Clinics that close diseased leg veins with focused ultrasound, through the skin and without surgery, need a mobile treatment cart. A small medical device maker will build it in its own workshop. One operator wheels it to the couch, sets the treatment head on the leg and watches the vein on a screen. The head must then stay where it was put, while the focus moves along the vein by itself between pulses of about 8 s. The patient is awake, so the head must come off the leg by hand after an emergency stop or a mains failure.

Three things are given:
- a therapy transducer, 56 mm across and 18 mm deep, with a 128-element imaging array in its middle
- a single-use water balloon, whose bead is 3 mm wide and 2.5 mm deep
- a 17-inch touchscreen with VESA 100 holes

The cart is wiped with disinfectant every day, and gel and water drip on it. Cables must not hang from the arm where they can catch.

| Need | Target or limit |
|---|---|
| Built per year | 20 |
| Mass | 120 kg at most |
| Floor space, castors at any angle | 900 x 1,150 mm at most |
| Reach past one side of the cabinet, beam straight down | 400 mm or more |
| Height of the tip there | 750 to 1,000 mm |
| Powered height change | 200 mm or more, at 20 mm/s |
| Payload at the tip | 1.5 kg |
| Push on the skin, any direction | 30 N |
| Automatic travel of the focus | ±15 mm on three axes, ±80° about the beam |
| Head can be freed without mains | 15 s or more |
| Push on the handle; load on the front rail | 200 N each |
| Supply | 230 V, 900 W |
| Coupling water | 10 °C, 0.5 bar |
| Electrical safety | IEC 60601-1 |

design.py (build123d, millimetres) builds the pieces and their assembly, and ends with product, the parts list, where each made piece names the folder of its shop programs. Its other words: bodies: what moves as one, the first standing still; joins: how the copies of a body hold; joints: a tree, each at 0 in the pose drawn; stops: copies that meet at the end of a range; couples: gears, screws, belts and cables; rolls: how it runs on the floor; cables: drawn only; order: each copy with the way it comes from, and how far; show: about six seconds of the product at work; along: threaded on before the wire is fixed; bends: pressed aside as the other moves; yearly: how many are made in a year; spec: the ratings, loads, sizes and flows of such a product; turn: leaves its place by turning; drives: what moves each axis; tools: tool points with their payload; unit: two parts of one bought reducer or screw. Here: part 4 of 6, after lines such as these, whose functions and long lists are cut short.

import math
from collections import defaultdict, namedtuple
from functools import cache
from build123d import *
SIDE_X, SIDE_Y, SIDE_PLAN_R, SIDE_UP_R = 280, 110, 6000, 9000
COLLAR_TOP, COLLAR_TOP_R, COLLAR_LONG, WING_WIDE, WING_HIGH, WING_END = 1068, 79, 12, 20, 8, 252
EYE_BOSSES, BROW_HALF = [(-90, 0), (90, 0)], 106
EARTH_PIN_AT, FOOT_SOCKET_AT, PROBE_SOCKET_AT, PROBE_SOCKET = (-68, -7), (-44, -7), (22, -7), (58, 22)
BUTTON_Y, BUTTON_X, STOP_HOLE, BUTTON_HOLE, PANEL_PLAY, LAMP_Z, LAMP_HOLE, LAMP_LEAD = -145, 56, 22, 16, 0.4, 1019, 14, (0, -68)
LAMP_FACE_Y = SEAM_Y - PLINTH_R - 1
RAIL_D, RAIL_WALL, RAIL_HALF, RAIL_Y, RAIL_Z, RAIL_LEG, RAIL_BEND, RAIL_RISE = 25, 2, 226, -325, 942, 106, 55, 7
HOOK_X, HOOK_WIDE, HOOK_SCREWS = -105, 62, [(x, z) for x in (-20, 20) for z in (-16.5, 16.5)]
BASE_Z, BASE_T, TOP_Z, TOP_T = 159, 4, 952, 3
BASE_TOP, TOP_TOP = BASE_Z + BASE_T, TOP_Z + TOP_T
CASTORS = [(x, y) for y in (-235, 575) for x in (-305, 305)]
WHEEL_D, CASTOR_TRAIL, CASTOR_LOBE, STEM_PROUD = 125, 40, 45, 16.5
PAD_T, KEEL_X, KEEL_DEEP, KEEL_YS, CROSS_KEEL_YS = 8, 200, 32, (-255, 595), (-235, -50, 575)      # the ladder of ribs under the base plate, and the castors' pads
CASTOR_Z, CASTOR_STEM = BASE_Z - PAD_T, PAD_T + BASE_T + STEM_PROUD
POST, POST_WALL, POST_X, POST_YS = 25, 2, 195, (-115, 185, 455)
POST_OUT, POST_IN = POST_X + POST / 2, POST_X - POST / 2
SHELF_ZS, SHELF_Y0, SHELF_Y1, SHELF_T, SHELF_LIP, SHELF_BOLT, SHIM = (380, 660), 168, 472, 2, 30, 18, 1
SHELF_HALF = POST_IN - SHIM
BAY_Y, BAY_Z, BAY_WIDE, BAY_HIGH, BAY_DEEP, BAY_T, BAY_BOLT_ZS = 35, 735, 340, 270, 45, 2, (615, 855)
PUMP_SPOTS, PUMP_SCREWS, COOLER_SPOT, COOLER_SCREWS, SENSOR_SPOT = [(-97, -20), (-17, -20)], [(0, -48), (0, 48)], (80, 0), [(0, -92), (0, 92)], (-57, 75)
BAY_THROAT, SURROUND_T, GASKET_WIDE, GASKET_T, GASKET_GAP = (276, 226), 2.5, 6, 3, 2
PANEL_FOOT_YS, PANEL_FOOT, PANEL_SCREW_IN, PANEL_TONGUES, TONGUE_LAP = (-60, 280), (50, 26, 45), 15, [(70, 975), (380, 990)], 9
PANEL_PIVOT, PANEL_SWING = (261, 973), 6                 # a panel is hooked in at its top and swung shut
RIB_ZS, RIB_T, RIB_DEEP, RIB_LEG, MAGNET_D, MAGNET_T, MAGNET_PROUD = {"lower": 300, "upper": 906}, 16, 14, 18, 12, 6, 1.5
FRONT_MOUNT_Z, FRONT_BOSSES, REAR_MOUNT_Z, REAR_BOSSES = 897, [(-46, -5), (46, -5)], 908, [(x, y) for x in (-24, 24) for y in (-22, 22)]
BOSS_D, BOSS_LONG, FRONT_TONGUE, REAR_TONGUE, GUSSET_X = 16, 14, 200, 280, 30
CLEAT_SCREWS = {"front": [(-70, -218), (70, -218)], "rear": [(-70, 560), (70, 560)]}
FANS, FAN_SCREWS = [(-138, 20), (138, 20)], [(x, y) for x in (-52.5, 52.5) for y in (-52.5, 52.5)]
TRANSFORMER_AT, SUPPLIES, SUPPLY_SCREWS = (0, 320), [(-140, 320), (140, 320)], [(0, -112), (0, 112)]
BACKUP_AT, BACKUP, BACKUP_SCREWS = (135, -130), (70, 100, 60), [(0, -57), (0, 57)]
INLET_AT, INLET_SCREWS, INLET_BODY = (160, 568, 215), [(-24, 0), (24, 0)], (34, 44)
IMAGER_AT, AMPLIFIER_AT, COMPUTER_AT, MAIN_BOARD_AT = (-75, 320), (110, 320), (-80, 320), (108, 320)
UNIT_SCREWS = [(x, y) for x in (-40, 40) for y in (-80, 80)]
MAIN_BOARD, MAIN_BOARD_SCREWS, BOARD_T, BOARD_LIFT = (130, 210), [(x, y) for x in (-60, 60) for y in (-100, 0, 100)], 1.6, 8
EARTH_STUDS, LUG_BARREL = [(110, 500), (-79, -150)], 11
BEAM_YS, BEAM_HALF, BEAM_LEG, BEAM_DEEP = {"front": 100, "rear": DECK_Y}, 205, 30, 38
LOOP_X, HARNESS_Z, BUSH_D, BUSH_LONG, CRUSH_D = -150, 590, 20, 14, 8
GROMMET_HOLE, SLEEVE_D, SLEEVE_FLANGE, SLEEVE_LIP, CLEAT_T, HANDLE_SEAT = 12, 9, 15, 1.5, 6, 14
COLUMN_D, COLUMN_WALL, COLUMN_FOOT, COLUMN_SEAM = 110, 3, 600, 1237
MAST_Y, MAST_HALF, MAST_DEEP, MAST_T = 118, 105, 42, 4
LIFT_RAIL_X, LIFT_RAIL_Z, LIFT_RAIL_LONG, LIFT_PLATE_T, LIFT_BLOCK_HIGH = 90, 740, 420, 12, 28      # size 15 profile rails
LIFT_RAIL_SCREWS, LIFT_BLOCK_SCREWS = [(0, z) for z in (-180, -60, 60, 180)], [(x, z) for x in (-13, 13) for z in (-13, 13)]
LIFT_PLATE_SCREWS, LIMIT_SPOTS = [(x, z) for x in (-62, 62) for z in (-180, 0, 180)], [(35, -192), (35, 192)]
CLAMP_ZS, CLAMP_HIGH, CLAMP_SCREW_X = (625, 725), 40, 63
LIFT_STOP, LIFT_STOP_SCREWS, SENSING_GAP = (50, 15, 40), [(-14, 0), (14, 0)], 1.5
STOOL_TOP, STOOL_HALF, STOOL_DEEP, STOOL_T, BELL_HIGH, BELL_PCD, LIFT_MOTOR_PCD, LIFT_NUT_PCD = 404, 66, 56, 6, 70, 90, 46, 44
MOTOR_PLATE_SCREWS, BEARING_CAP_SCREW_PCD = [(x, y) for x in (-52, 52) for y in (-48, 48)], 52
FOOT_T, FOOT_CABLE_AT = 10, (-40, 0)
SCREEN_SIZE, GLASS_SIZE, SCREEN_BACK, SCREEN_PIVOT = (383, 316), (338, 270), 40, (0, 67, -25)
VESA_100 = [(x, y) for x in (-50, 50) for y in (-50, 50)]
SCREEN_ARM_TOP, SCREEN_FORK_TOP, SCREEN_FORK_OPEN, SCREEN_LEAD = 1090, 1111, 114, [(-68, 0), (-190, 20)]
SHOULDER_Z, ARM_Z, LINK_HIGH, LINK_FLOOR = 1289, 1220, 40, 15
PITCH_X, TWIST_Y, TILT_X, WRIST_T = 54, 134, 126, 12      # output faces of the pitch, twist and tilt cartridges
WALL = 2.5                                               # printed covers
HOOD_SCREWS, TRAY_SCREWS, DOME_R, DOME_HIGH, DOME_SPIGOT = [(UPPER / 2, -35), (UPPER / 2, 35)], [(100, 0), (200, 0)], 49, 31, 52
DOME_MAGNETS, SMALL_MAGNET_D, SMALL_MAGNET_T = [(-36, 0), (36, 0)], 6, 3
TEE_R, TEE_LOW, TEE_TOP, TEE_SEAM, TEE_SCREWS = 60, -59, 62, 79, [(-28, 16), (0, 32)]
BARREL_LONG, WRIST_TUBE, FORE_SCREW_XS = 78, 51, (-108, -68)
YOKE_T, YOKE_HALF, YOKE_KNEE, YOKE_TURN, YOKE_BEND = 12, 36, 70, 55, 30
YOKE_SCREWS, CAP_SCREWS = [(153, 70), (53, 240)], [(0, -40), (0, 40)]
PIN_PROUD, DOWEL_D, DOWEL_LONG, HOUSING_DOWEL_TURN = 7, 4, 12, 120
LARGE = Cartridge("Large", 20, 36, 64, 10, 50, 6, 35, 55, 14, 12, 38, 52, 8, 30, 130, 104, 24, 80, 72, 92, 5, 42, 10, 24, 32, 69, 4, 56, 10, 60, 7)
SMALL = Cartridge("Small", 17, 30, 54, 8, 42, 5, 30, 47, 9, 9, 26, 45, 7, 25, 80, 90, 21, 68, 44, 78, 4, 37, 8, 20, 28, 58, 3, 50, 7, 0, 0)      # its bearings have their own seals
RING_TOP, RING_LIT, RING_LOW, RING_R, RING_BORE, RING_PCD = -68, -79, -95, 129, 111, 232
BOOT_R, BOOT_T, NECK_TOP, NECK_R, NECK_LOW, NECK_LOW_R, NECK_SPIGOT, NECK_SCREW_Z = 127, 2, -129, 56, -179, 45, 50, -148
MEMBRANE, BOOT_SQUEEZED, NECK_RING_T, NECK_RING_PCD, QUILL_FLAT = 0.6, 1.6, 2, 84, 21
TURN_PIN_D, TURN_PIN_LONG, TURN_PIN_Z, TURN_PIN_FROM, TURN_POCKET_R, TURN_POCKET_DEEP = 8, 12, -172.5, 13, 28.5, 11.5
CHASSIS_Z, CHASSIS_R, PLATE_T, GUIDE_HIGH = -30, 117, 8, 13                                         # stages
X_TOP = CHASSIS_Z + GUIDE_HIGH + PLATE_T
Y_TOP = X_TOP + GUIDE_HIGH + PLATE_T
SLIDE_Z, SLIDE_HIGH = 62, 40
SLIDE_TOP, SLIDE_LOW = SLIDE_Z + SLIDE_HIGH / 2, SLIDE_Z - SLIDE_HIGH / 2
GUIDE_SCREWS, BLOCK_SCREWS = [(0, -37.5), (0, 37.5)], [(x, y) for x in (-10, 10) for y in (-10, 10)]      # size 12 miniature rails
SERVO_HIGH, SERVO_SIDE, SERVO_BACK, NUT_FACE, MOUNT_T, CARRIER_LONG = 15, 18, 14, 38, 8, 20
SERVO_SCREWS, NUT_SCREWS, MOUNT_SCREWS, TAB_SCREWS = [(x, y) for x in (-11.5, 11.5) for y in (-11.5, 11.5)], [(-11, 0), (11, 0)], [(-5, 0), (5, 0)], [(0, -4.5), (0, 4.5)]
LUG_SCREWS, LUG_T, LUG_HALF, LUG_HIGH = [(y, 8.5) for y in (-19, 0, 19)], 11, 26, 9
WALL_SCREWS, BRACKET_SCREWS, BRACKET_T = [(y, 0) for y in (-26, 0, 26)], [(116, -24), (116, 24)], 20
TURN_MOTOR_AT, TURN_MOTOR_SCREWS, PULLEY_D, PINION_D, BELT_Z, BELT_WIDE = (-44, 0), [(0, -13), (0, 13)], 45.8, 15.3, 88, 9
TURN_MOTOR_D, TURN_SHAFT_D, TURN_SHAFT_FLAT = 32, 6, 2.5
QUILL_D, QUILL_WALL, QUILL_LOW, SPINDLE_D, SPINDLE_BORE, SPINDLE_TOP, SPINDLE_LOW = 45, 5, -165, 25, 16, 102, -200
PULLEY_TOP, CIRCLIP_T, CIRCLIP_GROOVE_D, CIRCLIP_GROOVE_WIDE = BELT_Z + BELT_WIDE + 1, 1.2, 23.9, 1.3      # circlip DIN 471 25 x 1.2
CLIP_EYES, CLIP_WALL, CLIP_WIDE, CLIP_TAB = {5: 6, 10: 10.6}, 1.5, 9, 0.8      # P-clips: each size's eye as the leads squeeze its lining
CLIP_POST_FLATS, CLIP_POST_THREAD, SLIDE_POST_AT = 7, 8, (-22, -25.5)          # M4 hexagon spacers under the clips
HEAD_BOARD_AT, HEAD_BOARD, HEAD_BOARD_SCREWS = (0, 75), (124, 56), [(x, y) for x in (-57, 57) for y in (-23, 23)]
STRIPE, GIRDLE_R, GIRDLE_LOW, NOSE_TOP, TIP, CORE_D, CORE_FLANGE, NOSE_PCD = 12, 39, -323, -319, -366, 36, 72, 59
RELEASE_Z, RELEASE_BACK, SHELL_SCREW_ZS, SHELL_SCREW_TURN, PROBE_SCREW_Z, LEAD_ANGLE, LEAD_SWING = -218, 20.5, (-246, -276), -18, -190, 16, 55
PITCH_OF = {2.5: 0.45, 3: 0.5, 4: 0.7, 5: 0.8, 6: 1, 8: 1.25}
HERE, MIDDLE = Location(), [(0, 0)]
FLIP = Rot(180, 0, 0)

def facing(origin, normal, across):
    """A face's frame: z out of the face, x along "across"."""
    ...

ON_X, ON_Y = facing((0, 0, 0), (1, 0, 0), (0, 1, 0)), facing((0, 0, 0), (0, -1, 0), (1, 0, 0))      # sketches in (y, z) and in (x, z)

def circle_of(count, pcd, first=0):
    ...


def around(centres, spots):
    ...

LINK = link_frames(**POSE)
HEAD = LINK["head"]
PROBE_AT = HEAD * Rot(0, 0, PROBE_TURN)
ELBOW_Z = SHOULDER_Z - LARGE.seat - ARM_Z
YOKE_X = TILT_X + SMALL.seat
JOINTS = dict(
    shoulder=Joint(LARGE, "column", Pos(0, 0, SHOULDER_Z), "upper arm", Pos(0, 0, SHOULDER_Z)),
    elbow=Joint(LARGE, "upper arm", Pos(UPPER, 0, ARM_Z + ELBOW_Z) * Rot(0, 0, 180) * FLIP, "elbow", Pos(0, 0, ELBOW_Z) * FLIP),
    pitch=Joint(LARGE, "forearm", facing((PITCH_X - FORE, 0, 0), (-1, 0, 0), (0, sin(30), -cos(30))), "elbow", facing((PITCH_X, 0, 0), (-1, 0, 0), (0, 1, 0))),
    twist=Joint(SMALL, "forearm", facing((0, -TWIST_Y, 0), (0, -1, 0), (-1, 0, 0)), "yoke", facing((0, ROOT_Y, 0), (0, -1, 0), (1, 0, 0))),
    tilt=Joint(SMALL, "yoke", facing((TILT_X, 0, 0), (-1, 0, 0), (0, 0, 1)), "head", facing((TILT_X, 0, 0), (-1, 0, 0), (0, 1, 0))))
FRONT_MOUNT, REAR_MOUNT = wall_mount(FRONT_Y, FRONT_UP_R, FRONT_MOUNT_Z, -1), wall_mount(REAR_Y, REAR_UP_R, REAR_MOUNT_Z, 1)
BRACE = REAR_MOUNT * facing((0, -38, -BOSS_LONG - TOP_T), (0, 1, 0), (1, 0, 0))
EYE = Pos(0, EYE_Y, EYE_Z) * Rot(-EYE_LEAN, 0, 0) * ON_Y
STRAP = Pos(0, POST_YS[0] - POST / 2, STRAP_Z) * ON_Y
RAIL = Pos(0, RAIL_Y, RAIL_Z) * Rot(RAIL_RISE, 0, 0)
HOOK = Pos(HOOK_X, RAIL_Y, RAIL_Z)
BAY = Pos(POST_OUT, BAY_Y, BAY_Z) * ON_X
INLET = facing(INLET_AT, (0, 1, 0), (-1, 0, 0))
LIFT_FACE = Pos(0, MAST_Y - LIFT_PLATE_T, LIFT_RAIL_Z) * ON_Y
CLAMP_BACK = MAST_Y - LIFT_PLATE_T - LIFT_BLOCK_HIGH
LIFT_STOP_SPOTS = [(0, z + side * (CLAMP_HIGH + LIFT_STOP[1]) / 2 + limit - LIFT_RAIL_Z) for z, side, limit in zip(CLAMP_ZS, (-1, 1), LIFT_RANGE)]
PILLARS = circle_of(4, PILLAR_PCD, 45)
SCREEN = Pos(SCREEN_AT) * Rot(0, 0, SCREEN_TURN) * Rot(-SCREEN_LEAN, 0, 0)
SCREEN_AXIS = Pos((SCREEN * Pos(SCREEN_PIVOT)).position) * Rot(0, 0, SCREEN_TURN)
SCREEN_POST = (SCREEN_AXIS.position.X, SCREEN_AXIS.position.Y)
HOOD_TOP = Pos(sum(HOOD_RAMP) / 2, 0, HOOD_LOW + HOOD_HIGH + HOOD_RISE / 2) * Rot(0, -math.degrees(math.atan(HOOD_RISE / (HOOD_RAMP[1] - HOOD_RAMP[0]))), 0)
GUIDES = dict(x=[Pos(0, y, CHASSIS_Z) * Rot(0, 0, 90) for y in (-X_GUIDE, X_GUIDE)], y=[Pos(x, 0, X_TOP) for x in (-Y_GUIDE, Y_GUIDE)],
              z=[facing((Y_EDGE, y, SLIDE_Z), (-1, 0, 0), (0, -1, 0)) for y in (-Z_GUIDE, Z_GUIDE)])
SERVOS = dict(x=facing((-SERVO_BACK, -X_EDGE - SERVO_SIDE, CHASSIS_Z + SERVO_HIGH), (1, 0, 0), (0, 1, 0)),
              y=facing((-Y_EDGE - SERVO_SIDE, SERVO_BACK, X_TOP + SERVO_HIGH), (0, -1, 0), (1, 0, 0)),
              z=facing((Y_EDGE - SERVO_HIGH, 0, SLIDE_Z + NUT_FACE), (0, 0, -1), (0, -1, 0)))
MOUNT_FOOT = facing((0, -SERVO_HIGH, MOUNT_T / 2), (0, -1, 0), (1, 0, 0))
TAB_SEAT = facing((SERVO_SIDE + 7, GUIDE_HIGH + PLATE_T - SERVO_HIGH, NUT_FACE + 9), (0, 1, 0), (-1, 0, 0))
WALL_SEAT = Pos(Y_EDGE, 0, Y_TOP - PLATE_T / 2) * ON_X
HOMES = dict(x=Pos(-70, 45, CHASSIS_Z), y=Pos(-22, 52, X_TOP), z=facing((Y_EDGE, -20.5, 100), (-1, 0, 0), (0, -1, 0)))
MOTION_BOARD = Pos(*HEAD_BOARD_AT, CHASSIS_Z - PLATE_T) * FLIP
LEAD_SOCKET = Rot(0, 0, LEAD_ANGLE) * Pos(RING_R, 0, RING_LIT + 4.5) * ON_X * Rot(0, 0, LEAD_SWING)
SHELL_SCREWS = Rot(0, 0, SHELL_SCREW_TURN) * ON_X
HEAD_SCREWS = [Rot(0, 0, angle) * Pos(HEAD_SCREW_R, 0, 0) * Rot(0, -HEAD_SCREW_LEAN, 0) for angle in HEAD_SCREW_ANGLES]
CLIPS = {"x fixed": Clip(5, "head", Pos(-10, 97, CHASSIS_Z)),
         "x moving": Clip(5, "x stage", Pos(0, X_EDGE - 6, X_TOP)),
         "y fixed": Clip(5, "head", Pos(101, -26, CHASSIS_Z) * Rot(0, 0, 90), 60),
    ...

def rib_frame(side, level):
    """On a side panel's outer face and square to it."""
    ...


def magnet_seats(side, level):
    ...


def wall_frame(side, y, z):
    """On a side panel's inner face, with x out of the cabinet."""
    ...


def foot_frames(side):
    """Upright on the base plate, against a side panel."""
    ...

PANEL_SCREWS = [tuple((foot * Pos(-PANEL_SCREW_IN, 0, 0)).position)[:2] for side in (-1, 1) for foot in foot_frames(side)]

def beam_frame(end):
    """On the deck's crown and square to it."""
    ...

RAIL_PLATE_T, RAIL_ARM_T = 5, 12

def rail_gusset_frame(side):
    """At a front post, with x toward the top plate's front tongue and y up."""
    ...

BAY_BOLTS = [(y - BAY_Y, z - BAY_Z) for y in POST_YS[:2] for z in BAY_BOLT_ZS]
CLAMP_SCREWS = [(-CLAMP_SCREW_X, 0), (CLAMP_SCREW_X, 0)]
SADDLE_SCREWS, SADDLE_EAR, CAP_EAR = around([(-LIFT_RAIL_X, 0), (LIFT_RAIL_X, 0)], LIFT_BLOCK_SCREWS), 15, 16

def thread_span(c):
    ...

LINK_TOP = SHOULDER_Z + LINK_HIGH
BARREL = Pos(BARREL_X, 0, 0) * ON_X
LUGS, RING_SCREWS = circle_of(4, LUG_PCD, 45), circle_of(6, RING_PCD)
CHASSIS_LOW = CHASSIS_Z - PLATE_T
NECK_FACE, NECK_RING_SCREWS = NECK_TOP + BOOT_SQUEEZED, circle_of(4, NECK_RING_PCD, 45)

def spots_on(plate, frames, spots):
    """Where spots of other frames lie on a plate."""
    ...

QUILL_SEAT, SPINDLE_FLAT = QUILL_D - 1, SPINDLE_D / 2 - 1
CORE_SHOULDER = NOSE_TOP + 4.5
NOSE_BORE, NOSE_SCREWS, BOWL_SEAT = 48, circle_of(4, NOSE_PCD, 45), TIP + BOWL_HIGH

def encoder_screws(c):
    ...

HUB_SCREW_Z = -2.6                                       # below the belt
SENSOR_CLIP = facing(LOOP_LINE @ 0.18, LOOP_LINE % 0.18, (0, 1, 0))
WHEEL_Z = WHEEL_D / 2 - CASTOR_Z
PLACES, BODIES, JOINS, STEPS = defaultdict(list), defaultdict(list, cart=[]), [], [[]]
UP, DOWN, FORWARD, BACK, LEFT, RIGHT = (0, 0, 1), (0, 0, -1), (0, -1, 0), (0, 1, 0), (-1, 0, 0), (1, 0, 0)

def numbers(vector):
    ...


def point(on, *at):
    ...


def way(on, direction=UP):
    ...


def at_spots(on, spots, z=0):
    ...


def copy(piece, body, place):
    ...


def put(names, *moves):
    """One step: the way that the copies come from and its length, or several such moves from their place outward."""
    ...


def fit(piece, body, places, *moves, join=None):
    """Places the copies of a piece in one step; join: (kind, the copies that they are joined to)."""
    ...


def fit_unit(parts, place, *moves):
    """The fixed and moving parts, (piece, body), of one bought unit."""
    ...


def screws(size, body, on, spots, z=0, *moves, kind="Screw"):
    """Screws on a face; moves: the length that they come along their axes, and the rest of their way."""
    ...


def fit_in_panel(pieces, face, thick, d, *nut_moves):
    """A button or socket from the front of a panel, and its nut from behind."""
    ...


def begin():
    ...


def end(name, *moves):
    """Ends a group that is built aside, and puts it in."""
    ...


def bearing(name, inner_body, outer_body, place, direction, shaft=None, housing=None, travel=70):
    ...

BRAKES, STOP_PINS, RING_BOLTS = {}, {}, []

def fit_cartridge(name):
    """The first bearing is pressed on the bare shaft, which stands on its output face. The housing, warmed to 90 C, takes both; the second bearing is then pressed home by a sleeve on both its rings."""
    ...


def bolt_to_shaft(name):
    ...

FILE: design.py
def build_frame():
    base = fit("Base plate", "cart", Pos(0, 0, BASE_Z))
    keels = fit("Side keel", "cart", [Pos(x, 0, 0) * ON_X for x in (-KEEL_X - BASE_T, KEEL_X)], DOWN, 50, join=("weld", base))
    fit("Cross keel", "cart", [Pos(0, y + BASE_T / 2, 0) * ON_Y for y in CROSS_KEEL_YS], DOWN, 50, join=("weld", base, *keels))
    for x, y in CASTORS:
        pad = Pos(x, y, CASTOR_Z + PAD_T / 2) * Rot(180 * (y > 0), 180 * (x < 0), 0)
        fit("Castor pad", "cart", pad, DOWN, 50, join=("weld", base, keels[x > 0]))
    legs = fit("Stool leg", "cart", [Pos(x, 0, 0) * ON_X for x in (-STOOL_HALF, STOOL_HALF - MAST_T)], UP, 50, join=("weld", base))
    fit("Stool top", "cart", Pos(0, 0, STOOL_TOP - 2 * STOOL_T), UP, 50, join=("weld", *legs))
    mast = fit("Mast", "cart", HERE, UP, 300, join=("weld", base))
    fit("Weld boss", "cart", [at * FLIP for at in at_spots(LIFT_FACE, LIFT_PLATE_SCREWS, -LIFT_PLATE_T - MAST_T - BOSS_LONG)], BACK, 60, join=("weld", mast))
    fit("Inlet plate", "cart", INLET, UP, 50, join=("weld", base))
    posts = fit("Post", "cart", [Pos(x, y, 0) * Rot(0, 0, turn) for y in POST_YS for x, turn in ((-POST_X, 180), (POST_X, 0))], UP, 50, join=("weld", base))
    fit("Strap", "cart", STRAP, FORWARD, 50, join=("weld", *posts[:2]))
    fit("Harness plate", "cart", Pos(0, 0, HARNESS_Z), LEFT, 100, join=("weld", posts[0], posts[2]))
    begin()
    top = fit("Top plate", "cart", HERE)
    for mount, spots in ((FRONT_MOUNT, FRONT_BOSSES), (REAR_MOUNT, REAR_BOSSES)):
        fit("Weld boss", "cart", at_spots(mount, spots), way(mount), 30, join=("weld", top))
    brace = fit("Handle brace", "cart", BRACE, way(BRACE, BACK), 10, DOWN, 50, join=("weld", top))
    fit("Handle gusset", "cart", [Pos(x, 0, 0) * ON_X for x in (-GUSSET_X - TOP_T, GUSSET_X)], FORWARD, 20, DOWN, 5, FORWARD, 150, join=("weld", top, brace))
    gussets = fit("Rail gusset", "cart", [rail_gusset_frame(side) for side in (-1, 1)], BACK, 30, DOWN, 110, join=("weld", top))
    end("top plate", UP, 130)
    JOINS.extend([gusset, post, "weld"] for gusset, post in zip(gussets, posts))
    JOINS.extend([brace, post, "weld"] for post in posts[-2:])
    JOINS.extend([top, other, "weld"] for other in (mast, *posts))
    for k, at in enumerate(at_spots(HERE, CASTORS, CASTOR_Z), 1):
        put([copy("Castor stem", "cart", at), copy("Castor fork", f"castor {k}", at), copy("Castor wheel", f"wheel {k}", at * Pos(0, CASTOR_TRAIL, WHEEL_Z) * ON_X)], DOWN, 40)
        fit("Nut M12", "cart", at * Pos(0, 0, PAD_T + BASE_T), UP, 30)


def build_lift():
    motor, bell = Pos(0, 0, STOOL_TOP - STOOL_T), Pos(0, 0, STOOL_TOP)
    begin()
    fit("Motor plate", "cart", motor)
    _, shaft = fit_unit([("Lift motor", "cart"), ("Lift motor shaft", "lift screw")], motor, DOWN, 40)
    screws("M5x14", "cart", bell, circle_of(4, LIFT_MOTOR_PCD))
    coupling = fit("Coupling", "lift screw", motor * Pos(0, 0, 14), UP, 40, join=("clamp", shaft))
    fit("Thrust spacer", "lift screw", bell * Pos(0, 0, BELL_HIGH - 26), UP, 20)
    end("lift drive", UP, 190, FORWARD, 400)
    fit("Thick washer", "cart", at_spots(bell, MOTOR_PLATE_SCREWS), UP, 100)
    screws("M6x16", "cart", bell, MOTOR_PLATE_SCREWS, 3, 100)
    begin()
    fit("Lift plate", "cart", LIFT_FACE)
    for x in (-LIFT_RAIL_X, LIFT_RAIL_X):
        rail = LIFT_FACE * Pos(x, 0, 0)
        put([copy("Lift rail", "cart", rail), *[copy("Lift block", "column", rail * Pos(0, z - LIFT_RAIL_Z, 0)) for z in CLAMP_ZS]], FORWARD, 40)
        screws("M4x20", "cart", rail, LIFT_RAIL_SCREWS, 15 - 4.5)
    fit("Lift stop", "cart", at_spots(LIFT_FACE, LIFT_STOP_SPOTS), FORWARD, 20)
    screws("M6x40", "cart", LIFT_FACE, around(LIFT_STOP_SPOTS, LIFT_STOP_SCREWS), LIFT_STOP[2] - 10)
    fit("Limit switch", "cart", at_spots(LIFT_FACE, LIMIT_SPOTS), FORWARD, 30)
    screws("M3x10", "cart", LIFT_FACE, LIMIT_SPOTS, 3, 40)
    end("lift guide", FORWARD, 40, RIGHT, 450)
    screws("M6x20", "cart", LIFT_FACE, LIFT_PLATE_SCREWS, -6, 60, LEFT, 450)
    for z in CLAMP_ZS:
        fit("Column saddle", "column", Pos(0, 0, z), FORWARD, 60, LEFT, 400)
        screws("M4x20", "column", Pos(0, CLAMP_BACK - SADDLE_EAR, z) * ON_Y, SADDLE_SCREWS, 0, 100, LEFT, 450)
    begin()
    put([screw := copy("Lift screw", "lift screw", bell * Pos(0, 0, BELL_HIGH)), copy("Lift nut", "column", Pos(0, 0, COLUMN_FOOT - FOOT_T))])
    fit("Bearing cap", "cart", bell * Pos(0, 0, BELL_HIGH), DOWN, 50)
    _, ring = bearing("Thrust bearing", "lift screw", "cart", bell * Pos(0, 0, BELL_HIGH - 16), DOWN, screw)
    fit("Thrust bell", "cart", bell, DOWN, 60, join=("press", ring))
    screws("M4x10", "cart", bell, circle_of(3, BEARING_CAP_SCREW_PCD), BELL_HIGH + TOP_T)
    end("lead screw", UP, 560)
    JOINS.append([screw, coupling, "clamp"])
    screws("M5x14", "cart", bell, circle_of(4, BELL_PCD, 45), 8)
    begin()
    tube = fit("Column tube", "column", HERE)
    fit("Column head", "column", Pos(0, 0, COLUMN_SEAM), UP, 20, join=("weld", tube))
    foot = fit("Column foot", "column", Pos(0, 0, COLUMN_FOOT), DOWN, 20, join=("weld", tube))
    fit("Harness bush", "column", Pos(*FOOT_CABLE_AT, COLUMN_FOOT - FOOT_T) * FLIP, DOWN, 20, join=("press", foot))
    end("column", UP, 560)
    screws("M5x25", "column", Pos(0, 0, COLUMN_FOOT - FOOT_T - 12) * FLIP, circle_of(4, LIFT_NUT_PCD, 45))
    for k, z in enumerate(CLAMP_ZS, 1):
        cap = fit("Column cap", "column", Pos(0, 0, z), FORWARD, 30, DOWN, 20, FORWARD, 400)
        screws("M6x25", "column", Pos(0, 2 - CAP_EAR, z) * ON_Y, CLAMP_SCREWS, -2)
        JOINS.extend([[cap, tube, "clamp"], [f"Column saddle-{k}", tube, "clamp"]])


def build_electrics():
    floor = Pos(0, 0, BASE_TOP)
    fit("Transformer", "cart", floor * Pos(TRANSFORMER_AT), UP, 200)
    screws("M8x110", "cart", floor, [TRANSFORMER_AT], 91)
    fit("Nut M8", "cart", Pos(*TRANSFORMER_AT, BASE_Z) * FLIP, DOWN, 30)
    fit("Harness bush", "cart", Pos(LOOP_X, 0, HARNESS_Z + TOP_T), UP, 20, join=("press", "Harness plate-1"))
    for piece, at in zip(("Supply 24 V", "Supply 48 V"), SUPPLIES):
        fit(piece, "cart", floor * Pos(at), UP, 200)
    screws("M4x8", "cart", floor, around(SUPPLIES, SUPPLY_SCREWS), 2)
    fit("Backup unit", "cart", floor * Pos(BACKUP_AT), UP, 20, FORWARD, 250)
    screws("M4x8", "cart", floor * Pos(BACKUP_AT), BACKUP_SCREWS, 2, 100, FORWARD, 250)
    for at, out in zip(FANS, (LEFT, RIGHT)):
        fit("Fan", "cart", floor * Pos(at), UP, 30, out, 300)
        screws("M4x30", "cart", floor * Pos(at), FAN_SCREWS, 25, 40, out, 300)
    for at in EARTH_STUDS:
        for piece, z in (("Lock washer", 0), ("Earth lug", 0.5)):
            fit(piece, "cart", floor * Pos(*at, z), UP, 40, LEFT, 500)
        screws("M4x8", "cart", floor, [at], 1.3, 40, LEFT, 500)
    fit("Mains inlet", "cart", INLET * Pos(0, 0, TOP_T), BACK, 80)
    screws("M3x8", "cart", INLET, INLET_SCREWS, TOP_T + 3)
    for level, z in enumerate(SHELF_ZS):
        top, sides = Pos(0, 0, z), [facing((0, 0, z - SHELF_BOLT), (side, 0, 0), BACK) for side in (-1, 1)]
        begin()
        shelf = fit(("Lower shelf", "Upper shelf")[level], "cart", top)
        for side in sides:
            fit("Clinch nut", "cart", [side * Pos(y, 0, SHELF_HALF - SHELF_T) * FLIP for y in POST_YS[1:]], way(side, DOWN), 10, join=("press", shelf))
        for piece, at in ((("Imaging unit", IMAGER_AT), ("Amplifier", AMPLIFIER_AT)), (("Computer", COMPUTER_AT),))[level]:
            fit(piece, "cart", top * Pos(at), UP, 50)
            screws("M4x10", "cart", top * Pos(*at, -SHELF_T) * FLIP, UNIT_SCREWS)
        if level:
            board = top * Pos(*MAIN_BOARD_AT, BOARD_LIFT - SHELF_T)
            fit("Stand-off", "cart", at_spots(board, MAIN_BOARD_SCREWS, -BOARD_LIFT), DOWN, 15, join=("press", shelf))
            fit("Main board", "cart", board, UP, 30)
            screws("M3x8", "cart", board, MAIN_BOARD_SCREWS, BOARD_T)
        end(f"shelf {level + 1}", BACK, 450)
        for side in sides:
            fit("Crush sleeve", "cart", at_spots(side, [(y, 0) for y in POST_YS[1:]], POST_OUT), way(side), 30)
            fit("Shim", "cart", at_spots(side, [(y, 0) for y in POST_YS[1:]], SHELF_HALF), BACK, 450)
            screws("M5x35", "cart", side, [(y, 0) for y in POST_YS[1:]], POST_OUT)
    fit("Crush sleeve", "cart", at_spots(BAY, BAY_BOLTS), RIGHT, 30)
    begin()
    fit("Pump bay", "cart", BAY)
    fit("Pump", "cart", at_spots(BAY, PUMP_SPOTS), LEFT, 60)
    fit("Cooler", "cart", BAY * Pos(COOLER_SPOT), LEFT, 60)
    screws("M4x8", "cart", BAY, around(PUMP_SPOTS, PUMP_SCREWS) + around([COOLER_SPOT], COOLER_SCREWS), BAY_T, kind="Button screw")
    fit_in_panel(["Pressure sensor"], BAY * Pos(*SENSOR_SPOT, BAY_T), BAY_T, BUTTON_HOLE)
    end("pump bay", RIGHT, 150)
    screws("M5x35", "cart", BAY, BAY_BOLTS, BAY_T)
    nuts = [at * FLIP for at in at_spots(BAY, BAY_BOLTS, -POST)]
    fit("Nut M5", "cart", nuts[:2], LEFT, 30, DOWN, 20, FORWARD, 300)
    fit("Nut M5", "cart", nuts[2:], LEFT, 15, DOWN, 15, BACK, 550)


def build_cabinet():
    fit("Grommet", "cart", at_spots(HERE, [LAMP_LEAD, SCREEN_LEAD[0]], TOP_Z), UP, 10, join=("snap", "Top plate-1"))
    for name, out in (("front", FORWARD), ("rear", BACK)):
        begin()
        shell = fit(f"{name.title()} shell", "cart", HERE)
        cleat = fit(f"{name.title()} cleat", "cart", HERE, numbers(-Vector(out)), 100, join=("glue", shell))
        if name == "front":
            fit("Red lamp", "cart", Pos(0, LAMP_FACE_Y, LAMP_Z) * ON_Y, FORWARD, 40, join=("snap", shell))
        else:
            for beam in BEAM_YS:
                fit(f"Deck beam {beam}", "cart", beam_frame(beam), DOWN, 130, LEFT, 600, join=("glue", shell))
        fit("Short sleeve", "cart", at_spots(HERE, CLEAT_SCREWS[name], BASE_TOP), UP, 15, join=("glue", cleat))
        end(f"{name} shell", out, 700)
        screws("M6x20", "cart", Pos(0, 0, BASE_TOP + CLEAT_T), CLEAT_SCREWS[name], SLEEVE_LIP, 60, numbers(-Vector(out)), 73, LEFT, 450)
        fit("Nut M6", "cart", [at * FLIP for at in at_spots(HERE, CLEAT_SCREWS[name], BASE_Z)], DOWN, 50)
    for pieces, x, d in ((["Green button"], BUTTON_X, BUTTON_HOLE), (["Stop button", "Stop mushroom"], 0, STOP_HOLE), (["Yellow button"], -BUTTON_X, BUTTON_HOLE)):
        fit_in_panel(pieces, Pos(x, BUTTON_Y, TOP_TOP), TOP_T, d, 110, BACK, 60, LEFT, 450)
    begin()
    eye = fit("Connector eye", "cart", HERE)
    for piece, at, d in (("Earth pin", EARTH_PIN_AT, 6), ("Foot switch socket", FOOT_SOCKET_AT, BUTTON_HOLE)):
        fit_in_panel([piece], EYE * Pos(*at, -3), 6, d)
    fit("Hand probe socket", "cart", EYE * Pos(*PROBE_SOCKET_AT, -3), way(EYE), 40, join=("snap", eye))
    end("connector eye", FORWARD, 130)
    screws("3.5x13", "cart", STRAP * Pos(0, 4, 0) * FLIP, EYE_BOSSES, 0, 45, LEFT, 450, kind="Tapping screw")
    begin()
    collar = fit("Collar", "cart", HERE)
    fit("Insert", "cart", [at * FLIP for at in at_spots(HERE, PILLARS[::3], TOP_TOP)], DOWN, 15, join=("press", collar))      # set with heat
    fit("Pillar tube", "cart", at_spots(HERE, PILLARS[1:3], TOP_TOP), UP, 130, join=("glue", collar))
    fit("Wiper", "cart", Pos(0, 0, COLLAR_TOP - 5), UP, 10, join=("glue", collar))
    end("collar", UP, 330)
    under = Pos(0, 0, TOP_Z) * FLIP
    screws("M6x16", "cart", under, PILLARS[::3])
    begin()
    fit("Screen arm", "cart", HERE)
    put([copy("Screen mount post", "cart", SCREEN_AXIS), copy("Screen mount plate", "screen", SCREEN)], UP, 30)
    screws("M8x35", "cart", Pos(*SCREEN_POST, COLLAR_TOP) * FLIP, MIDDLE)
    fit_unit([("Screen", "screen"), ("Screen glass", "screen")], SCREEN, way(SCREEN, FORWARD), 50)
    screws("M4x10", "screen", SCREEN * Pos(0, SCREEN_BACK + 3, 0) * ON_Y * FLIP, VESA_100)
    end("screen", UP, 20, LEFT, 200)
    screws("M6x130", "cart", under, PILLARS[1:3])
    begin()
    plate = fit("Rail plate", "cart", FRONT_MOUNT)
    arm = fit("Rail arm", "cart", Pos(-RAIL_ARM_T / 2, 0, 0) * ON_X, way(FRONT_MOUNT), 30, join=("weld", plate))
    tube = fit("Rail tube", "cart", RAIL, (0, -0.5, 0.866), 60, join=("weld", arm))
    fit("Rail plug", "cart", [RAIL * Pos(x, RAIL_LEG, 0) * ON_Y * FLIP for x in (-RAIL_HALF, RAIL_HALF)], way(RAIL, BACK), 30, join=("glue", tube))
    fit("Hook", "cart", HOOK, FORWARD, 60, join=("clamp", tube))
    fit("Hook cap", "cart", HOOK, BACK, 30, join=("clamp", tube))
    screws("2.9x13", "cart", HOOK * Pos(0, 4.5, 0) * facing((0, 0, 0), BACK, LEFT), HOOK_SCREWS, kind="Tapping screw")
    end("rail", way(FRONT_MOUNT), 100)
    screws("M6x20", "cart", FRONT_MOUNT, FRONT_BOSSES, RAIL_PLATE_T, kind="Button screw")
    fit("Push handle", "cart", HERE, way(REAR_MOUNT), 200)
    fit("Long sleeve", "cart", at_spots(REAR_MOUNT, REAR_BOSSES), way(REAR_MOUNT), 50)
    screws("M6x25", "cart", REAR_MOUNT, REAR_BOSSES, HANDLE_SEAT + SLEEVE_LIP)


def build_arm():
    upper, tee, fore, yoke = (LINK[name] for name in ("upper arm", "elbow", "forearm", "yoke"))
    fit_cartridge("shoulder")
    fit("Upper link", "upper arm", upper, UP, 30)
    bolt_to_shaft("shoulder")
    fit_cartridge("elbow")
    fit("Elbow bracket", "elbow", tee, DOWN, 30)
    bolt_to_shaft("elbow")
    begin()
    fit("Forearm barrel", "forearm", fore * BARREL)
    fit_cartridge("pitch")
    fit("Wrist bracket", "forearm", fore, way(fore, RIGHT), 40)
    put([copy("Balancer drum", "forearm", fore * BARREL), arbor := copy("Balancer arbor", "elbow", tee * JOINTS["pitch"].face)], way(fore, RIGHT), 90)
    JOINS.append([arbor, "Large shaft-3", "clamp"])
    screws("M5x35", "forearm", fore * BARREL, circle_of(4, LARGE.pcd, 45), BARREL_LONG + WRIST_T + 12, 110)
    fit_cartridge("twist")
    end("forearm", way(tee, RIGHT), 100)
    bolt_to_shaft("pitch")
    fit("Yoke", "yoke", yoke, way(yoke, FORWARD), 40)
    bolt_to_shaft("twist")
    fit_cartridge("tilt")
    fit("Head bracket", "head", HEAD, way(HEAD, LEFT), 40)
    bolt_to_shaft("tilt")


def fit_guides(axis, fixed, moving):
    for on in GUIDES[axis]:
        fit_unit([("Stage rail", fixed), ("Stage block", moving)], HEAD * on, way(HEAD * on), 30)
        screws("M3x10", fixed, HEAD * on, GUIDE_SCREWS, 4.5)
    fit("Home switch", fixed, HEAD * HOMES[axis], way(HEAD * HOMES[axis]), 20)
    screws("M3x8", fixed, HEAD * HOMES[axis], MIDDLE, 3, 20)


def fit_servo(axis, fixed, moving):
    """The servo with its screw, nut and mount, as a group."""
    on = HEAD * SERVOS[axis]
    begin()
    fit_unit([("Servo", fixed), ("Ball screw", f"{axis} screw"), ("Ball nut", moving)], on)
    fit("Servo mount", fixed, on, way(on, FORWARD), 40)
    screws("M2.5x10", fixed, on, SERVO_SCREWS, MOUNT_T - 3)
    if axis != "z":
        fit("Nut carrier", moving, on, way(on), 50)
        screws("M3x25", moving, on, NUT_SCREWS, NUT_FACE + CARRIER_LONG)
    end(f"{axis} servo", *((way(on, BACK), 60) if axis != "z" else (way(on, DOWN), 100)))
    screws("M3x10", fixed, on * MOUNT_FOOT, MOUNT_SCREWS, PLATE_T - 3)
    if axis != "z":
        screws("M3x12", moving, on * TAB_SEAT, TAB_SCREWS, 5)
    else:
        screws("M3x25", moving, on, NUT_SCREWS, NUT_FACE + SLIDE_HIGH / 2)


def fit_clip(name, screwed=True):
    """A P-clip, closed round its leads, on its post if it has one."""
    size, body, seat, post = CLIPS[name]
    on = HEAD * seat
    if post:
        fit(f"Hexagon spacer M4x{post}", body, on, way(on), 15)
    fit(f"P-clip {size}", body, on * Pos(0, 0, post), way(on), 15)
    if screwed:
        screws("M4x8", body, on, MIDDLE, post + CLIP_TAB)


def build_head():
    up, down = way(HEAD), way(HEAD, DOWN)
    begin()
    fit("Chassis", "head", HEAD)
    fit_guides("x", "head", "x stage")
    begin()
    fit("X plate", "x stage", HEAD)
    fit_guides("y", "x stage", "y stage")
    fit("Y plate", "y stage", HEAD, up, 30)
    screws("M3x8", "y stage", HEAD, spots_on(HERE, GUIDES["y"], BLOCK_SCREWS), Y_TOP - 3.5)
    fit_servo("y", "x stage", "y stage")
    end("cross stage", up, 60)
    screws("M3x8", "x stage", HEAD, spots_on(HERE, GUIDES["x"], BLOCK_SCREWS), X_TOP - 3.5)
    fit_servo("x", "head", "x stage")
    begin()
    fit("Z plate", "y stage", HEAD)
    fit_guides("z", "y stage", "z stage")
    begin()
    slide = fit("Z slide", "z stage", HEAD)
    quill = fit("Quill", "z stage", HEAD, down, 50, join=("glue", slide))
    spindle = fit("Spindle", "probe", PROBE_AT, down, 300)
    for z, side in ((SLIDE_TOP - 7, up), (QUILL_LOW, down)):
        bearing("Spindle bearing", "probe", "z stage", HEAD * Pos(0, 0, z), side, spindle, quill)
    fit("Pulley", "probe", PROBE_AT, up, 30)
    fit("Set screw M3x8", "probe", PROBE_AT * facing((0, SPINDLE_FLAT + 8, BELT_Z + HUB_SCREW_Z), BACK, RIGHT), way(PROBE_AT, BACK), 15)
    fit("Circlip", "probe", PROBE_AT * Pos(0, 0, PULLEY_TOP), up, 15, join=("snap", spindle))
    motor = HEAD * Pos(*TURN_MOTOR_AT, SLIDE_TOP - 5)
    fit_unit([("Turn motor", "z stage"), ("Turn motor shaft", "turn motor")], motor, down, 30)
    fit("Washer M3", "z stage", at_spots(motor, TURN_MOTOR_SCREWS, 5), up, 20)
    screws("M3x10", "z stage", motor, TURN_MOTOR_SCREWS, 5.5)
    fit("Belt", "z stage", HEAD, up, 20)
    fit("Pinion", "turn motor", HEAD * Pos(*TURN_MOTOR_AT, BELT_Z), up, 20)
    fit("Set screw M3x4", "turn motor", HEAD * Pos(TURN_MOTOR_AT) * facing((-TURN_SHAFT_FLAT - 4, 0, BELT_Z + HUB_SCREW_Z), LEFT, BACK), way(HEAD, LEFT), 15)
    end("quill", way(HEAD, LEFT), 60)
    for on in GUIDES["z"]:
        screws("M3x12", "z stage", HEAD * on, BLOCK_SCREWS, GUIDE_HIGH + PLATE_T)
    fit_servo("z", "y stage", "z stage")
    end("depth stage", up, 260)
    screws("M4x16", "y stage", HEAD * WALL_SEAT, WALL_SCREWS + LUG_SCREWS, PLATE_T)
    board = HEAD * MOTION_BOARD
    begin()
    fit("Motion board", "head", board * Pos(0, 0, 5))
    fit("Spacer", "head", at_spots(board, HEAD_BOARD_SCREWS), up, 10)
    end("motion board", down, 30)
    screws("M3x12", "head", board, HEAD_BOARD_SCREWS, 5 + BOARD_T)
    for name in ("x moving", "x fixed", "y moving", "y fixed"):
        fit_clip(name)
    end("stages", way(HEAD, LEFT), 200)
    screws("M5x16", "head", HEAD * Pos(0, 0, CHASSIS_LOW) * FLIP, BRACKET_SCREWS)
    begin()
    ring = fit("Light ring", "head", HEAD)
    fit("Lamp board", "head", HEAD * Pos(0, 0, RING_TOP) * FLIP, up, 20)
    fit("Head band", "head", HEAD, up, 30)
    screws("M3x12", "head", HEAD, RING_SCREWS, RING_TOP + WALL)
    boot = fit("Boot", "head", HEAD, down, 40, join=("snap", ring))
    STEPS[-1].append({"put": [tie := copy("Boot tie", "head", HEAD)], "in_place": "tied"})
    JOINS.append([tie, boot, "clamp"])
    fit("Neck", "z stage", HEAD, down, 30)
    fit("Neck ring", "z stage", HEAD * Pos(0, 0, NECK_FACE), up, 150)
    RING_BOLTS.extend(screws("M3x10", "z stage", HEAD, NECK_RING_SCREWS, NECK_FACE + NECK_RING_T, 150))
    end("head band", down, 215, way(HEAD, FORWARD), 500)
    screws("3.5x16", "head", HEAD, LUGS, CHASSIS_Z, kind="Tapping screw")
    fit("Set screw M6x25", "z stage", HEAD * facing((0, QUILL_FLAT + 25, NECK_SCREW_Z), BACK, RIGHT), way(HEAD, BACK), 40)
    fit("Spindle socket", "probe", PROBE_AT, down, 30, join=("press", spindle))
    fit_clip("turn motor", screwed=False)                # the slide's post clamps it
    for name in ("z moving", "z feed", "z fixed"):
        fit_clip(name)
    fit("Head dome", "head", HEAD, up, 180)
    for screw in HEAD_SCREWS:
        screws("3.5x16", "head", HEAD * screw * FLIP, MIDDLE, 4, 110, kind="Tapping screw")
    fit("Lead plug", "head", HEAD * LEAD_SOCKET, way(HEAD * LEAD_SOCKET), 15)


def build_probe():
    up, down, halves = way(HEAD), way(HEAD, DOWN), (PROBE_AT, PROBE_AT * Rot(0, 0, 180))
    begin()
    nose = fit("Probe nose", "probe", PROBE_AT)
    bowl = fit("Therapy bowl", "probe", PROBE_AT, down, 30, join=("glue", nose))
    fit("Imaging array", "probe", PROBE_AT, up, 60, join=("glue", bowl))
    begin()
    core = fit("Probe core", "probe", PROBE_AT)
    fit("O-ring", "probe", PROBE_AT * Pos(0, 0, NOSE_TOP - 4), down, 10)
    fit("Probe plug", "probe", PROBE_AT, up, 60, join=("glue", core))
    for half in halves:
        fit("Lead seal", "probe", half * Pos(CORE_D / 2 - 6, 0, RELEASE_Z) * ON_X, way(half, RIGHT), 30, join=("press", core))
    end("probe core", up, 30)
    screws("M3x12", "probe", PROBE_AT, NOSE_SCREWS, CORE_SHOULDER)
    frame = fit("Probe frame", "probe", PROBE_AT, up, 170)
    fit("Turn stop pin", "probe", PROBE_AT * facing((0, TURN_PIN_FROM, TURN_PIN_Z), BACK, RIGHT), way(PROBE_AT, BACK), 20, join=("glue", core))
    for half, button in zip(halves, ("Release button", "Release knob")):
        shell = fit("Probe shell", "probe", half, way(half, RIGHT), 50, join=("glue", frame))
        screws("M3x10", "probe", half * SHELL_SCREWS, [(0, z) for z in SHELL_SCREW_ZS], CORE_D / 2 + 4, 20)
        fit(button, "probe", half * Pos(0, 0, RELEASE_Z) * ON_X, way(half, RIGHT), 8.5, way(half, FORWARD), 50, join=("glue", shell))
    fit("Movement sensor", "probe", PROBE_AT, way(PROBE_AT * SENSOR_CLIP, BACK), 70, join=("snap", "Probe shell-1"))
    end("probe", down, 60)
    fit("Set screw M5x6", "probe", PROBE_AT * facing((0, SPINDLE_D / 2 + 5, PROBE_SCREW_Z), BACK, RIGHT), way(PROBE_AT, BACK), 40)

def close_covers():
    upper, tee, fore, yoke = (LINK[name] for name in ("upper arm", "elbow", "forearm", "yoke"))
    for side, name in ((1, "upper"), (-1, "lower")):
        for link, on, piece, spots, z in (("forearm", fore, "Forearm", [(x, 0) for x in FORE_SCREW_XS], LARGE.flange_d / 2 + 2.5), ("yoke", yoke, "Yoke", YOKE_SCREWS, YOKE_HALF + 4)):
            fit(f"{piece} cover {name}", link, on, way(on, (0, 0, side)), 70)
            screws("M3x10", link, on if side > 0 else on * FLIP, [(x, side * y) for x, y in spots], z)
    fit("Pivot cap", "yoke", yoke * ON_X, way(yoke, RIGHT), 70)
    screws("M3x12", "yoke", yoke * ON_X, CAP_SCREWS, YOKE_X + YOKE_T + 4)
    for side, name in ((1, "far"), (-1, "near")):
        fit(f"Elbow cover {name}", "elbow", tee, way(tee, (0, side, 0)), 70, DOWN, 125, RIGHT, 500)
        screws("M3x12", "elbow", tee * FLIP, [(x, -side * y) for x, y in TEE_SCREWS], 4 + LINK_FLOOR - ELBOW_Z, 110, RIGHT, 500)
    fit("Arm tray", "upper arm", upper, DOWN, 132, way(upper, RIGHT), 600)
    screws("M4x10", "upper arm", upper * Pos(0, 0, SHOULDER_Z - 4) * FLIP, TRAY_SCREWS, 0, 150, way(upper, RIGHT), 600)
    top = upper * HOOD_TOP
    hood = fit("Arm hood", "upper arm", upper, UP, 170)
    seats = fit("Small magnet", "upper arm", at_spots(top, DOME_MAGNETS, -SMALL_MAGNET_T), way(top), 10, join=("glue", hood))
    screws("M4x10", "upper arm", upper, HOOD_SCREWS, LINK_TOP + 4)
    begin()
    cap = fit("Domed cap", "upper arm", top)
    magnets = fit("Small magnet", "upper arm", at_spots(top, DOME_MAGNETS), way(top, DOWN), 15, join=("glue", cap))
    end("domed cap", way(top), 20)
    JOINS.extend([*pair, "magnet"] for pair in zip(magnets, seats))
    for side, name in ((-1, "left"), (1, "right")):
        begin()
        panel = fit(f"{name.title()} panel", "cart", HERE)
        for level in RIB_ZS:
            rib = fit(f"Panel rib {level} {name}", "cart", rib_frame(side, level), (-side, 0, 0), 30, join=("glue", panel))
            magnets = fit("Magnet", "cart", magnet_seats(side, level), (-side, 0, 0), 10, join=("glue", rib))
            JOINS.extend([magnet, f"Post-{k + (side > 0)}", "magnet"] for magnet, k in zip(magnets, (1, 3, 5)))
        fit("Panel tongue", "cart", [wall_frame(side, y, z) for y, z in PANEL_TONGUES], (-side, 0, 0), 30, join=("glue", panel))
        for at in foot_frames(side):
            foot = fit("Panel foot", "cart", at, (-side, 0, 0), 30, join=("glue", panel))
            fit("Insert", "cart", at * Pos(-PANEL_SCREW_IN, 0, 0) * FLIP, DOWN, 15, join=("press", foot))
        if side > 0:
            surround = fit("Bay surround", "cart", HERE, LEFT, 80, join=("glue", panel))
            fit("Bay gasket", "cart", BAY * Pos(0, 0, BAY_T + GASKET_GAP), LEFT, 20, join=("glue", surround))
        end(f"{name} panel", DOWN, TONGUE_LAP + 4, (side, 0, 0), 120)
        STEPS[-1][-1]["turn"] = {"at": [side * PANEL_PIVOT[0], SIDE_Y, PANEL_PIVOT[1]], "axis": [0, -side, 0], "angle": PANEL_SWING}
    under = [at * FLIP for at in at_spots(HERE, PANEL_SCREWS, BASE_Z)]
    fit("Thick washer", "cart", under, DOWN, 50)
    fit("Screw M6x16", "cart", [at * Pos(0, 0, 3) for at in under], DOWN, 50)
    for k, at in enumerate(at_spots(HERE, CASTORS, BASE_TOP), 1):
        begin()
        cap = fit("Castor cap", "cart", at)
        JOINS.append([fit("Magnet", "cart", at * Pos(0, 0, STEM_PROUD), DOWN, 30, join=("glue", cap)), f"Castor stem-{k}", "magnet"])
        end(f"castor cap {k}", UP, 40)


for stage in (build_frame, build_lift, build_electrics, build_cabinet, build_arm, build_head, build_probe, close_covers):
    stage()

# ---------------------------------------------------------------- materials and bought parts
WHITE, GREY, BLACK = "#e9edf2 paint", "#7f908a paint", "black plastic"
ALUMINIUM, STEEL = "aluminium 6061-T6", "mild steel S235"
MADE = {
    ("ABS", WHITE): ["Front shell", "Rear shell", "Left panel", "Right panel"],
    ("PA12", WHITE): ["Arm hood", "Domed cap", "Arm tray", "Elbow cover near", "Elbow cover far", "Forearm cover upper", "Forearm cover lower", "Yoke cover upper", "Yoke cover lower",
                      "Pivot cap", "Head dome", "Head band", "Probe shell", "Bay surround"],
    ("PA12", GREY): ["Collar", "Connector eye", "Hook", "Hook cap", "Push handle", "Castor cap"],
    ("PA12", "#0b3a73 paint"): ["Probe frame"],
    ("PA12", "light grey plastic"): ["Front cleat", "Rear cleat", "Panel foot", "Panel tongue"],
    ("ABS", "white plastic"): [f"Panel rib {level} {side}" for level in RIB_ZS for side in ("left", "right")] + [f"Deck beam {end}" for end in BEAM_YS],
    (STEEL, "zinc steel"): ["Motor plate", "Bearing cap"],
    (STEEL, GREY): ["Base plate", "Stool leg", "Stool top", "Mast", "Inlet plate", "Post", "Harness plate", "Strap", "Top plate", "Handle brace", "Handle gusset", "Weld boss", "Rail plate", "Rail arm", "Rail tube",
                    "Side keel", "Cross keel", "Castor pad", "Rail gusset"],
    ("ABS", "#7f908a plastic"): ["Rail plug"],
    ("acetal (POM)", BLACK): ["Neck"],
    ("ABS", "#dcded6 plastic"): ["Probe nose"],
    ("acrylic", "#7fe3cf plastic"): ["Light ring"],
    ("silicone", "black rubber"): ["Boot"],
    (ALUMINIUM, "#5f706b paint"): ["Screen arm"],
    (ALUMINIUM, "aluminium"): ["Lift plate", "Lift stop", "Column saddle", "Column cap", "Thrust bell", "Large housing", "Small housing", "Upper link", "Elbow bracket", "Forearm barrel", "Wrist bracket",
                               "Head bracket", "Chassis", "X plate", "Y plate", "Z plate", "Z slide", "Servo mount", "Nut carrier", "Quill", "Probe core"],
    ("aluminium 5052-H32", "aluminium"): ["Lower shelf", "Upper shelf", "Pump bay", "Yoke", "Neck ring"],
    ("stainless steel 304", "stainless steel"): ["Column tube", "Column head", "Column foot", "Spindle"],
    ("alloy steel 42CrMo4", "blackened steel"): ["Large shaft", "Small shaft"],
    ("FR4", "green plastic"): ["Main board", "Motion board", "Lamp board"]}
PIECES = {name: {"folder": name.lower().replace(" ", "_"), "material": material, "finish": finish} for (material, finish), names in MADE.items() for name in names}


def threads(m, spots, z0, z1, on=HERE, male=False, pitch=None):
    return [{"male": male, "d": m, "pitch": pitch or PITCH_OF[m], "from": point(on, x, y, z0), "to": point(on, x, y, z1)} for x, y in spots]


def stem(d, pitch, z0, z1):
    return threads(d, MIDDLE, z0, z1, male=True, pitch=pitch)


def bought(name, finish, material="steel", **parts):
    """One bought unit; each part is given its grams, or (grams, threads)."""
    for part, facts in parts.items():
        grams, tapped_holes = facts if isinstance(facts, tuple) else (facts, None)
        PIECES[part.replace("_", " ")] = {"bought": name, "finish": finish, "material": material, "grams": grams, **({"threads": tapped_holes} if tapped_holes else {})}


for kind, standard in (("Screw", "ISO4762"), ("Button screw", "ISO7380"), ("Tapping screw", "TAPPING"), ("Set screw", "ISO4026")):
    PIECES.update({name: {"bought": f"{standard} {name.split()[-1]}"} for name in PLACES if name.rpartition(" ")[0] == kind})
for name in PLACES:                                      # what the disinfectant and the coupling liquid reach
    if name.startswith(("Screw M3", "Tapping screw", "Set screw")):
        PIECES[name].update(material="stainless steel A2", finish="stainless steel")
PIECES.update({name: {"bought": standard} for name, standard in (
    ("Nut M5", "ISO4032 M5"), ("Nut M6", "ISO4032 M6"), ("Shim", "ISO7089 M5"), ("Nut M12", "ISO7040 M12"), ("Nut M8", "ISO7040 M8"), ("Washer M3", "ISO7089 M3"), ("Small magnet", f"MAGNET {SMALL_MAGNET_D}x{SMALL_MAGNET_T}"),
    *[(f"{c.name} stop pin", f"ISO2338 {c.pin_d}x{c.pin_long}") for c in (LARGE, SMALL)], ("Turn stop pin", f"ISO2338 {TURN_PIN_D}x{TURN_PIN_LONG}"), ("Dowel", f"ISO2338 {DOWEL_D}x{DOWEL_LONG}"), ("Clinch nut", "CLINCH M5"), ("Stand-off", "STANDOFF M3x8"),
    ("Insert", "INSERT M6x10"), ("Magnet", f"MAGNET {MAGNET_D}x{MAGNET_T}"), ("O-ring", "ORING 45x1.5"), ("Face seal", "ORING 62x2"), ("Spindle bearing inner ring", "BEARING 6805"), ("Spindle bearing outer ring", "BEARING 6805"))})
for c, bearings, nut, rating, grams in ((LARGE, "taper roller bearing 32907, 35 x 55 x 14", "KM7 M35x1.5", "24 W 60 N m", (45, 75, 55, 700, 100)),
                                        (SMALL, "sealed angular contact bearing 7906 2RS, 30 x 47 x 9", "KM6 M30x1.5", "18 W 30 N m", (20, 30, 42, 420, 70))):
    bought(bearings, "steel", **{f"{c.name}_bearing_inner_ring": grams[0], f"{c.name}_bearing_outer_ring": grams[1]})
    bought(f"bearing locknut {nut}", "blackened steel", **{f"{c.name}_locknut": (grams[2], threads(c.journal, MIDDLE, thread_span(c)[0], thread_span(c)[1] + 1, pitch=1.5))})
    bought(f"spring-applied tooth brake 24 V {rating}, 288 teeth, with clamp hub", "blackened steel",
           **{f"{c.name}_brake_body": (grams[3], threads(3, encoder_screws(c), -c.length - c.brake_t, 8 - c.length - c.brake_t)), f"{c.name}_brake_hub": grams[4]})
    bought(f"hollow absolute encoder 17 bit, bore {c.tail}, with clamp ring", BLACK, "aluminium", **{f"{c.name}_encoder_body": 30, f"{c.name}_encoder_ring": 15})
bought("radial shaft seal 30 x 60 x 7, NBR", "black rubber", "rubber", Lip_seal=18)
bought("cam-and-spring counterbalance with a cosine torque curve, adjustable 30 to 45 N m, with clamp hub", "zinc steel", Balancer_drum=1800, Balancer_arbor=110)
bought("double-row angular contact bearing 3202, 15 x 35 x 16", "steel", Thrust_bearing_inner_ring=25, Thrust_bearing_outer_ring=45)
bought("24 V 120 W DC gear motor 10:1 with encoder", BLACK, Lift_motor=(1700, threads(5, circle_of(4, LIFT_MOTOR_PCD), 0, -10)), Lift_motor_shaft=44)
bought("clamp coupling 12 / 15", "aluminium", "aluminium", Coupling=65)
bought("lead screw Tr20x4 with bronze nut", "steel", Lift_screw=780, Lift_nut=290)
bought("profile rail size 15 with two blocks", "steel", Lift_rail=610, Lift_block=(180, threads(4, LIFT_BLOCK_SCREWS, LIFT_BLOCK_HIGH, LIFT_BLOCK_HIGH - 6)))
bought("miniature rail size 12 with block and end stops", "steel", Stage_rail=60, Stage_block=(52, threads(3, BLOCK_SCREWS, GUIDE_HIGH, GUIDE_HIGH - 4.5)))
bought("spacer ring 15 x 20 x 10", "steel", Thrust_spacer=11)
bought("thick washer DIN 7349 M6", "zinc steel", Thick_washer=4.6)
bought("spacer tube 5.3 x 8 x 23", "zinc steel", Crush_sleeve=5)
bought("spacer tube 6.5 x 9 x 113", "zinc steel", Pillar_tube=27)
bought("split strain-relief bush for a 20 mm hole", "black rubber", "rubber", Harness_bush=2)
for size, grams in zip(CLIP_EYES, (1.5, 2.5)):
    bought(f"rubber-lined P-clip {size} mm, steel band {CLIP_WIDE} wide, for M4", "zinc steel", **{f"P-clip {size}": grams})
for high in sorted({clip.post for clip in CLIPS.values() if clip.post}):
    bought(f"hexagon spacer M4 x {high}, male and female, {CLIP_POST_FLATS} across flats", "zinc steel",
           **{f"Hexagon spacer M4x{high}": (round(high / 3), stem(4, PITCH_OF[4], 0, -CLIP_POST_THREAD) + threads(4, MIDDLE, high, high - CLIP_POST_THREAD - 2))})
bought("keyed transducer socket, 160 contacts and one coax, on its harness", BLACK, "PBT", Spindle_socket=12)
bought("keyed transducer plug, 160 sprung contacts and one coax, potted", BLACK, "PBT", Probe_plug=9)
bought("two-wire seal for a 5.5 mm hole", "black rubber", "silicone", Lead_seal=0.2)
bought("self-adhesive EPDM foam sealing strip 6 x 3", "black rubber", "foam", Bay_gasket=3)
bought("low-profile clamp tie 3.6 x 1", BLACK, "PA6", Boot_tie=3)
PIECES["Boot tie"]["flexible"] = True
bought("inductive limit switch 24 V, 3 mm on aluminium", BLACK, "PBT", Limit_switch=5)
bought("inductive home switch 5 V, 3 mm on aluminium", BLACK, "PBT", Home_switch=3)
bought("24 V 20 W servo with encoder, brake and ball screw 8 x 2", "steel", Servo=(150, threads(2.5, SERVO_SCREWS, 0, -6)), Ball_screw=32, Ball_nut=(24, threads(3, NUT_SCREWS, NUT_FACE, NUT_FACE - 4)))
bought("24 V 10 W servo with multi-turn absolute encoder and 32 mm planetary gearbox 35:1, 200 N radial", "steel", Turn_motor=(160, threads(3, TURN_MOTOR_SCREWS, 0, -6)), Turn_motor_shaft=6)
bought("3GT pulley, 16 teeth, one flange, 6 mm D bore", "aluminium", "aluminium", Pinion=(6, threads(3, [(0, HUB_SCREW_Z)], -6.5, -TURN_SHAFT_FLAT, ON_X)))
bought("3GT pulley, 48 teeth", "aluminium", "aluminium", Pulley=(50, threads(3, [(0, BELT_Z + HUB_SCREW_Z)], -PULLEY_D / 2 - 1.5, -SPINDLE_D / 2, ON_Y)))
bought("3GT toothed belt 189 x 9", "black rubber", "rubber", Belt=4)
bought("circlip DIN 471 25 x 1.2", "blackened steel", "spring steel", Circlip=1.9)
PIECES["Circlip"]["flexible"] = True
bought("flanged compression sleeve M6 x 6", "zinc steel", Short_sleeve=3)
bought("flanged compression sleeve M6 x 14", "zinc steel", Long_sleeve=5)
bought("rubber grommet 8 x 12 for a 3 mm panel", "black rubber", "rubber", Grommet=0.5)
bought("toothed lock washer DIN 6798 M4", "zinc steel", Lock_washer=0.15)
bought("crimp ring lug M4 for the earth wire", "zinc steel", "copper", Earth_lug=1)
bought("nylon spacer 3.2 x 6 x 5", "white plastic", "PA6", Spacer=0.2)
bought("self-adhesive felt wiper ring for a 110 mm column", "dark grey plastic", "felt", Wiper=3)
bought("focused therapy transducer 56 mm, 3 MHz, with two flow holes", BLACK, "ceramic", Therapy_bowl=70)
bought("linear imaging array, 128 elements, 7.5 MHz, with a 128-way micro-coax tail", "#46605f plastic", "epoxy", Imaging_array=30)
bought("bonded-in button 12 mm 24 V, frees the wrist", "chrome", Release_button=9)
bought("bonded-in ball-knob button 12 mm 24 V, frees the arm", BLACK, "PA6", Release_knob=6)
bought("clip-on optical movement sensor 5 V", BLACK, "ABS", Movement_sensor=12)
bought("angled 4-pole plug with socket", BLACK, "PBT", Lead_plug=(3, stem(6, 1, 0, -10)))
bought("17 inch medical touchscreen 24 V 30 W", "#bccbc8 plastic", "ABS", Screen=(3500, threads(4, VESA_100, -SCREEN_BACK, 9 - SCREEN_BACK, ON_Y)), Screen_glass=450)
PIECES["Screen glass"]["finish"] = "#1c1c1e plastic"
bought("VESA 100 mount with torque hinge 8 N m", GREY, "aluminium", Screen_mount_plate=170,
       Screen_mount_post=(190, threads(8, MIDDLE, SCREEN_ARM_TOP - SCREEN_AXIS.position.Z, SCREEN_ARM_TOP - SCREEN_AXIS.position.Z + 18)))
bought("braked swivel castor 125, M12 stem, 100 kg", "light grey plastic", "PA6", Castor_stem=(150, stem(12, 1.75, 0, CASTOR_STEM)), Castor_fork=500, Castor_wheel=350)
PIECES["Castor stem"].update(material="steel", finish="zinc steel")
bought("toroidal isolation transformer 230 V 1000 VA with thermal fuse", "#d8cfc4 plastic", "copper", Transformer=8200)
bought("modular medical power supply 230 V, two separately limited outputs: 24 V 25 A and 24 V 10 A", "aluminium", "aluminium", Supply_24_V=1600)
bought("medical power supply 230 V to 48 V 8 A", "aluminium", "aluminium", Supply_48_V=1000)
bought("capacitor backup unit 24 V 5 A, 2 kJ, with charger and current limit", "aluminium", "aluminium", Backup_unit=500)
for name, piece, grams in (("ultrasound imaging unit, 128 channels, 24 V 90 W", "Imaging_unit", 5000), ("3 MHz generator and power amplifier, 48 V 350 W, with CAN, power meter and gate input", "Amplifier", 3200),
                           ("fanless medical computer 24 V 60 W", "Computer", 1900)):
    bought(name, "aluminium", "aluminium", **{piece: (grams, threads(4, UNIT_SCREWS, 0, 10))})
bought("fan 120 mm 24 V 4 W with filter", BLACK, "PBT", Fan=170)
bought("peristaltic pump 24 V 15 W", "dark grey plastic", "PPS", Pump=(850, threads(4, PUMP_SCREWS, 0, -5)))
bought("thermoelectric pouch cooler 24 V 100 W with ducted 80 mm fan, thermistor and thermal cut-out", "aluminium", "aluminium", Cooler=(2750, threads(4, COOLER_SCREWS, 0, -6)))
bought("pressure sensor 0 to 500 mbar, 5 V", "stainless steel", Pressure_sensor=(40, stem(BUTTON_HOLE, 1, 0, -30)))
bought("IEC C20 mains inlet 230 V with switch, fuses and filter", BLACK, "PA6", Mains_inlet=180)
bought("emergency stop button 22 mm, two channels", "white plastic", "PA6", Stop_button=(60, stem(STOP_HOLE, 1, 0, -45)), Stop_mushroom=10)
PIECES["Stop mushroom"]["finish"] = "#b3261c plastic"
for d in (6, BUTTON_HOLE, STOP_HOLE):
    bought(f"panel nut M{d}x1", "zinc steel", **{f"Panel_nut_M{d}": (d / 4, threads(d, MIDDLE, 0, 3, pitch=1))})
bought("lit push button 16 mm 24 V, yellow", "#b8b023 plastic", "PA6", Yellow_button=(18, stem(BUTTON_HOLE, 1, 0, -25)))
bought("lit push button 16 mm 24 V, green", "#1f8a66 plastic", "PA6", Green_button=(18, stem(BUTTON_HOLE, 1, 0, -25)))
bought("snap-in panel lamp 14 mm 24 V, red", "#8f0f18 plastic", "PC", Red_lamp=8)
bought("equipotential pin 6 mm", "chrome", "brass", Earth_pin=(5, stem(6, 1, 0, -14)))
bought("round panel socket for the foot switch", "chrome", "brass", Foot_switch_socket=(25, stem(BUTTON_HOLE, 1, 0, -18)))
bought("snap-in socket for the imaging probe", "blackened steel", Hand_probe_socket=90)

# ---------------------------------------------------------------- axes
def hinge(name, on, moves, frame, axis, **more):
    return {"name": name, "type": "hinge", "on": on, "moves": moves, "at": point(frame, 0, 0, 0), "axis": way(frame, axis), **more}


def slide(name, on, moves, frame, axis, limits):
    return {**hinge(name, on, moves, frame, axis, range=list(limits)), "type": "slide"}
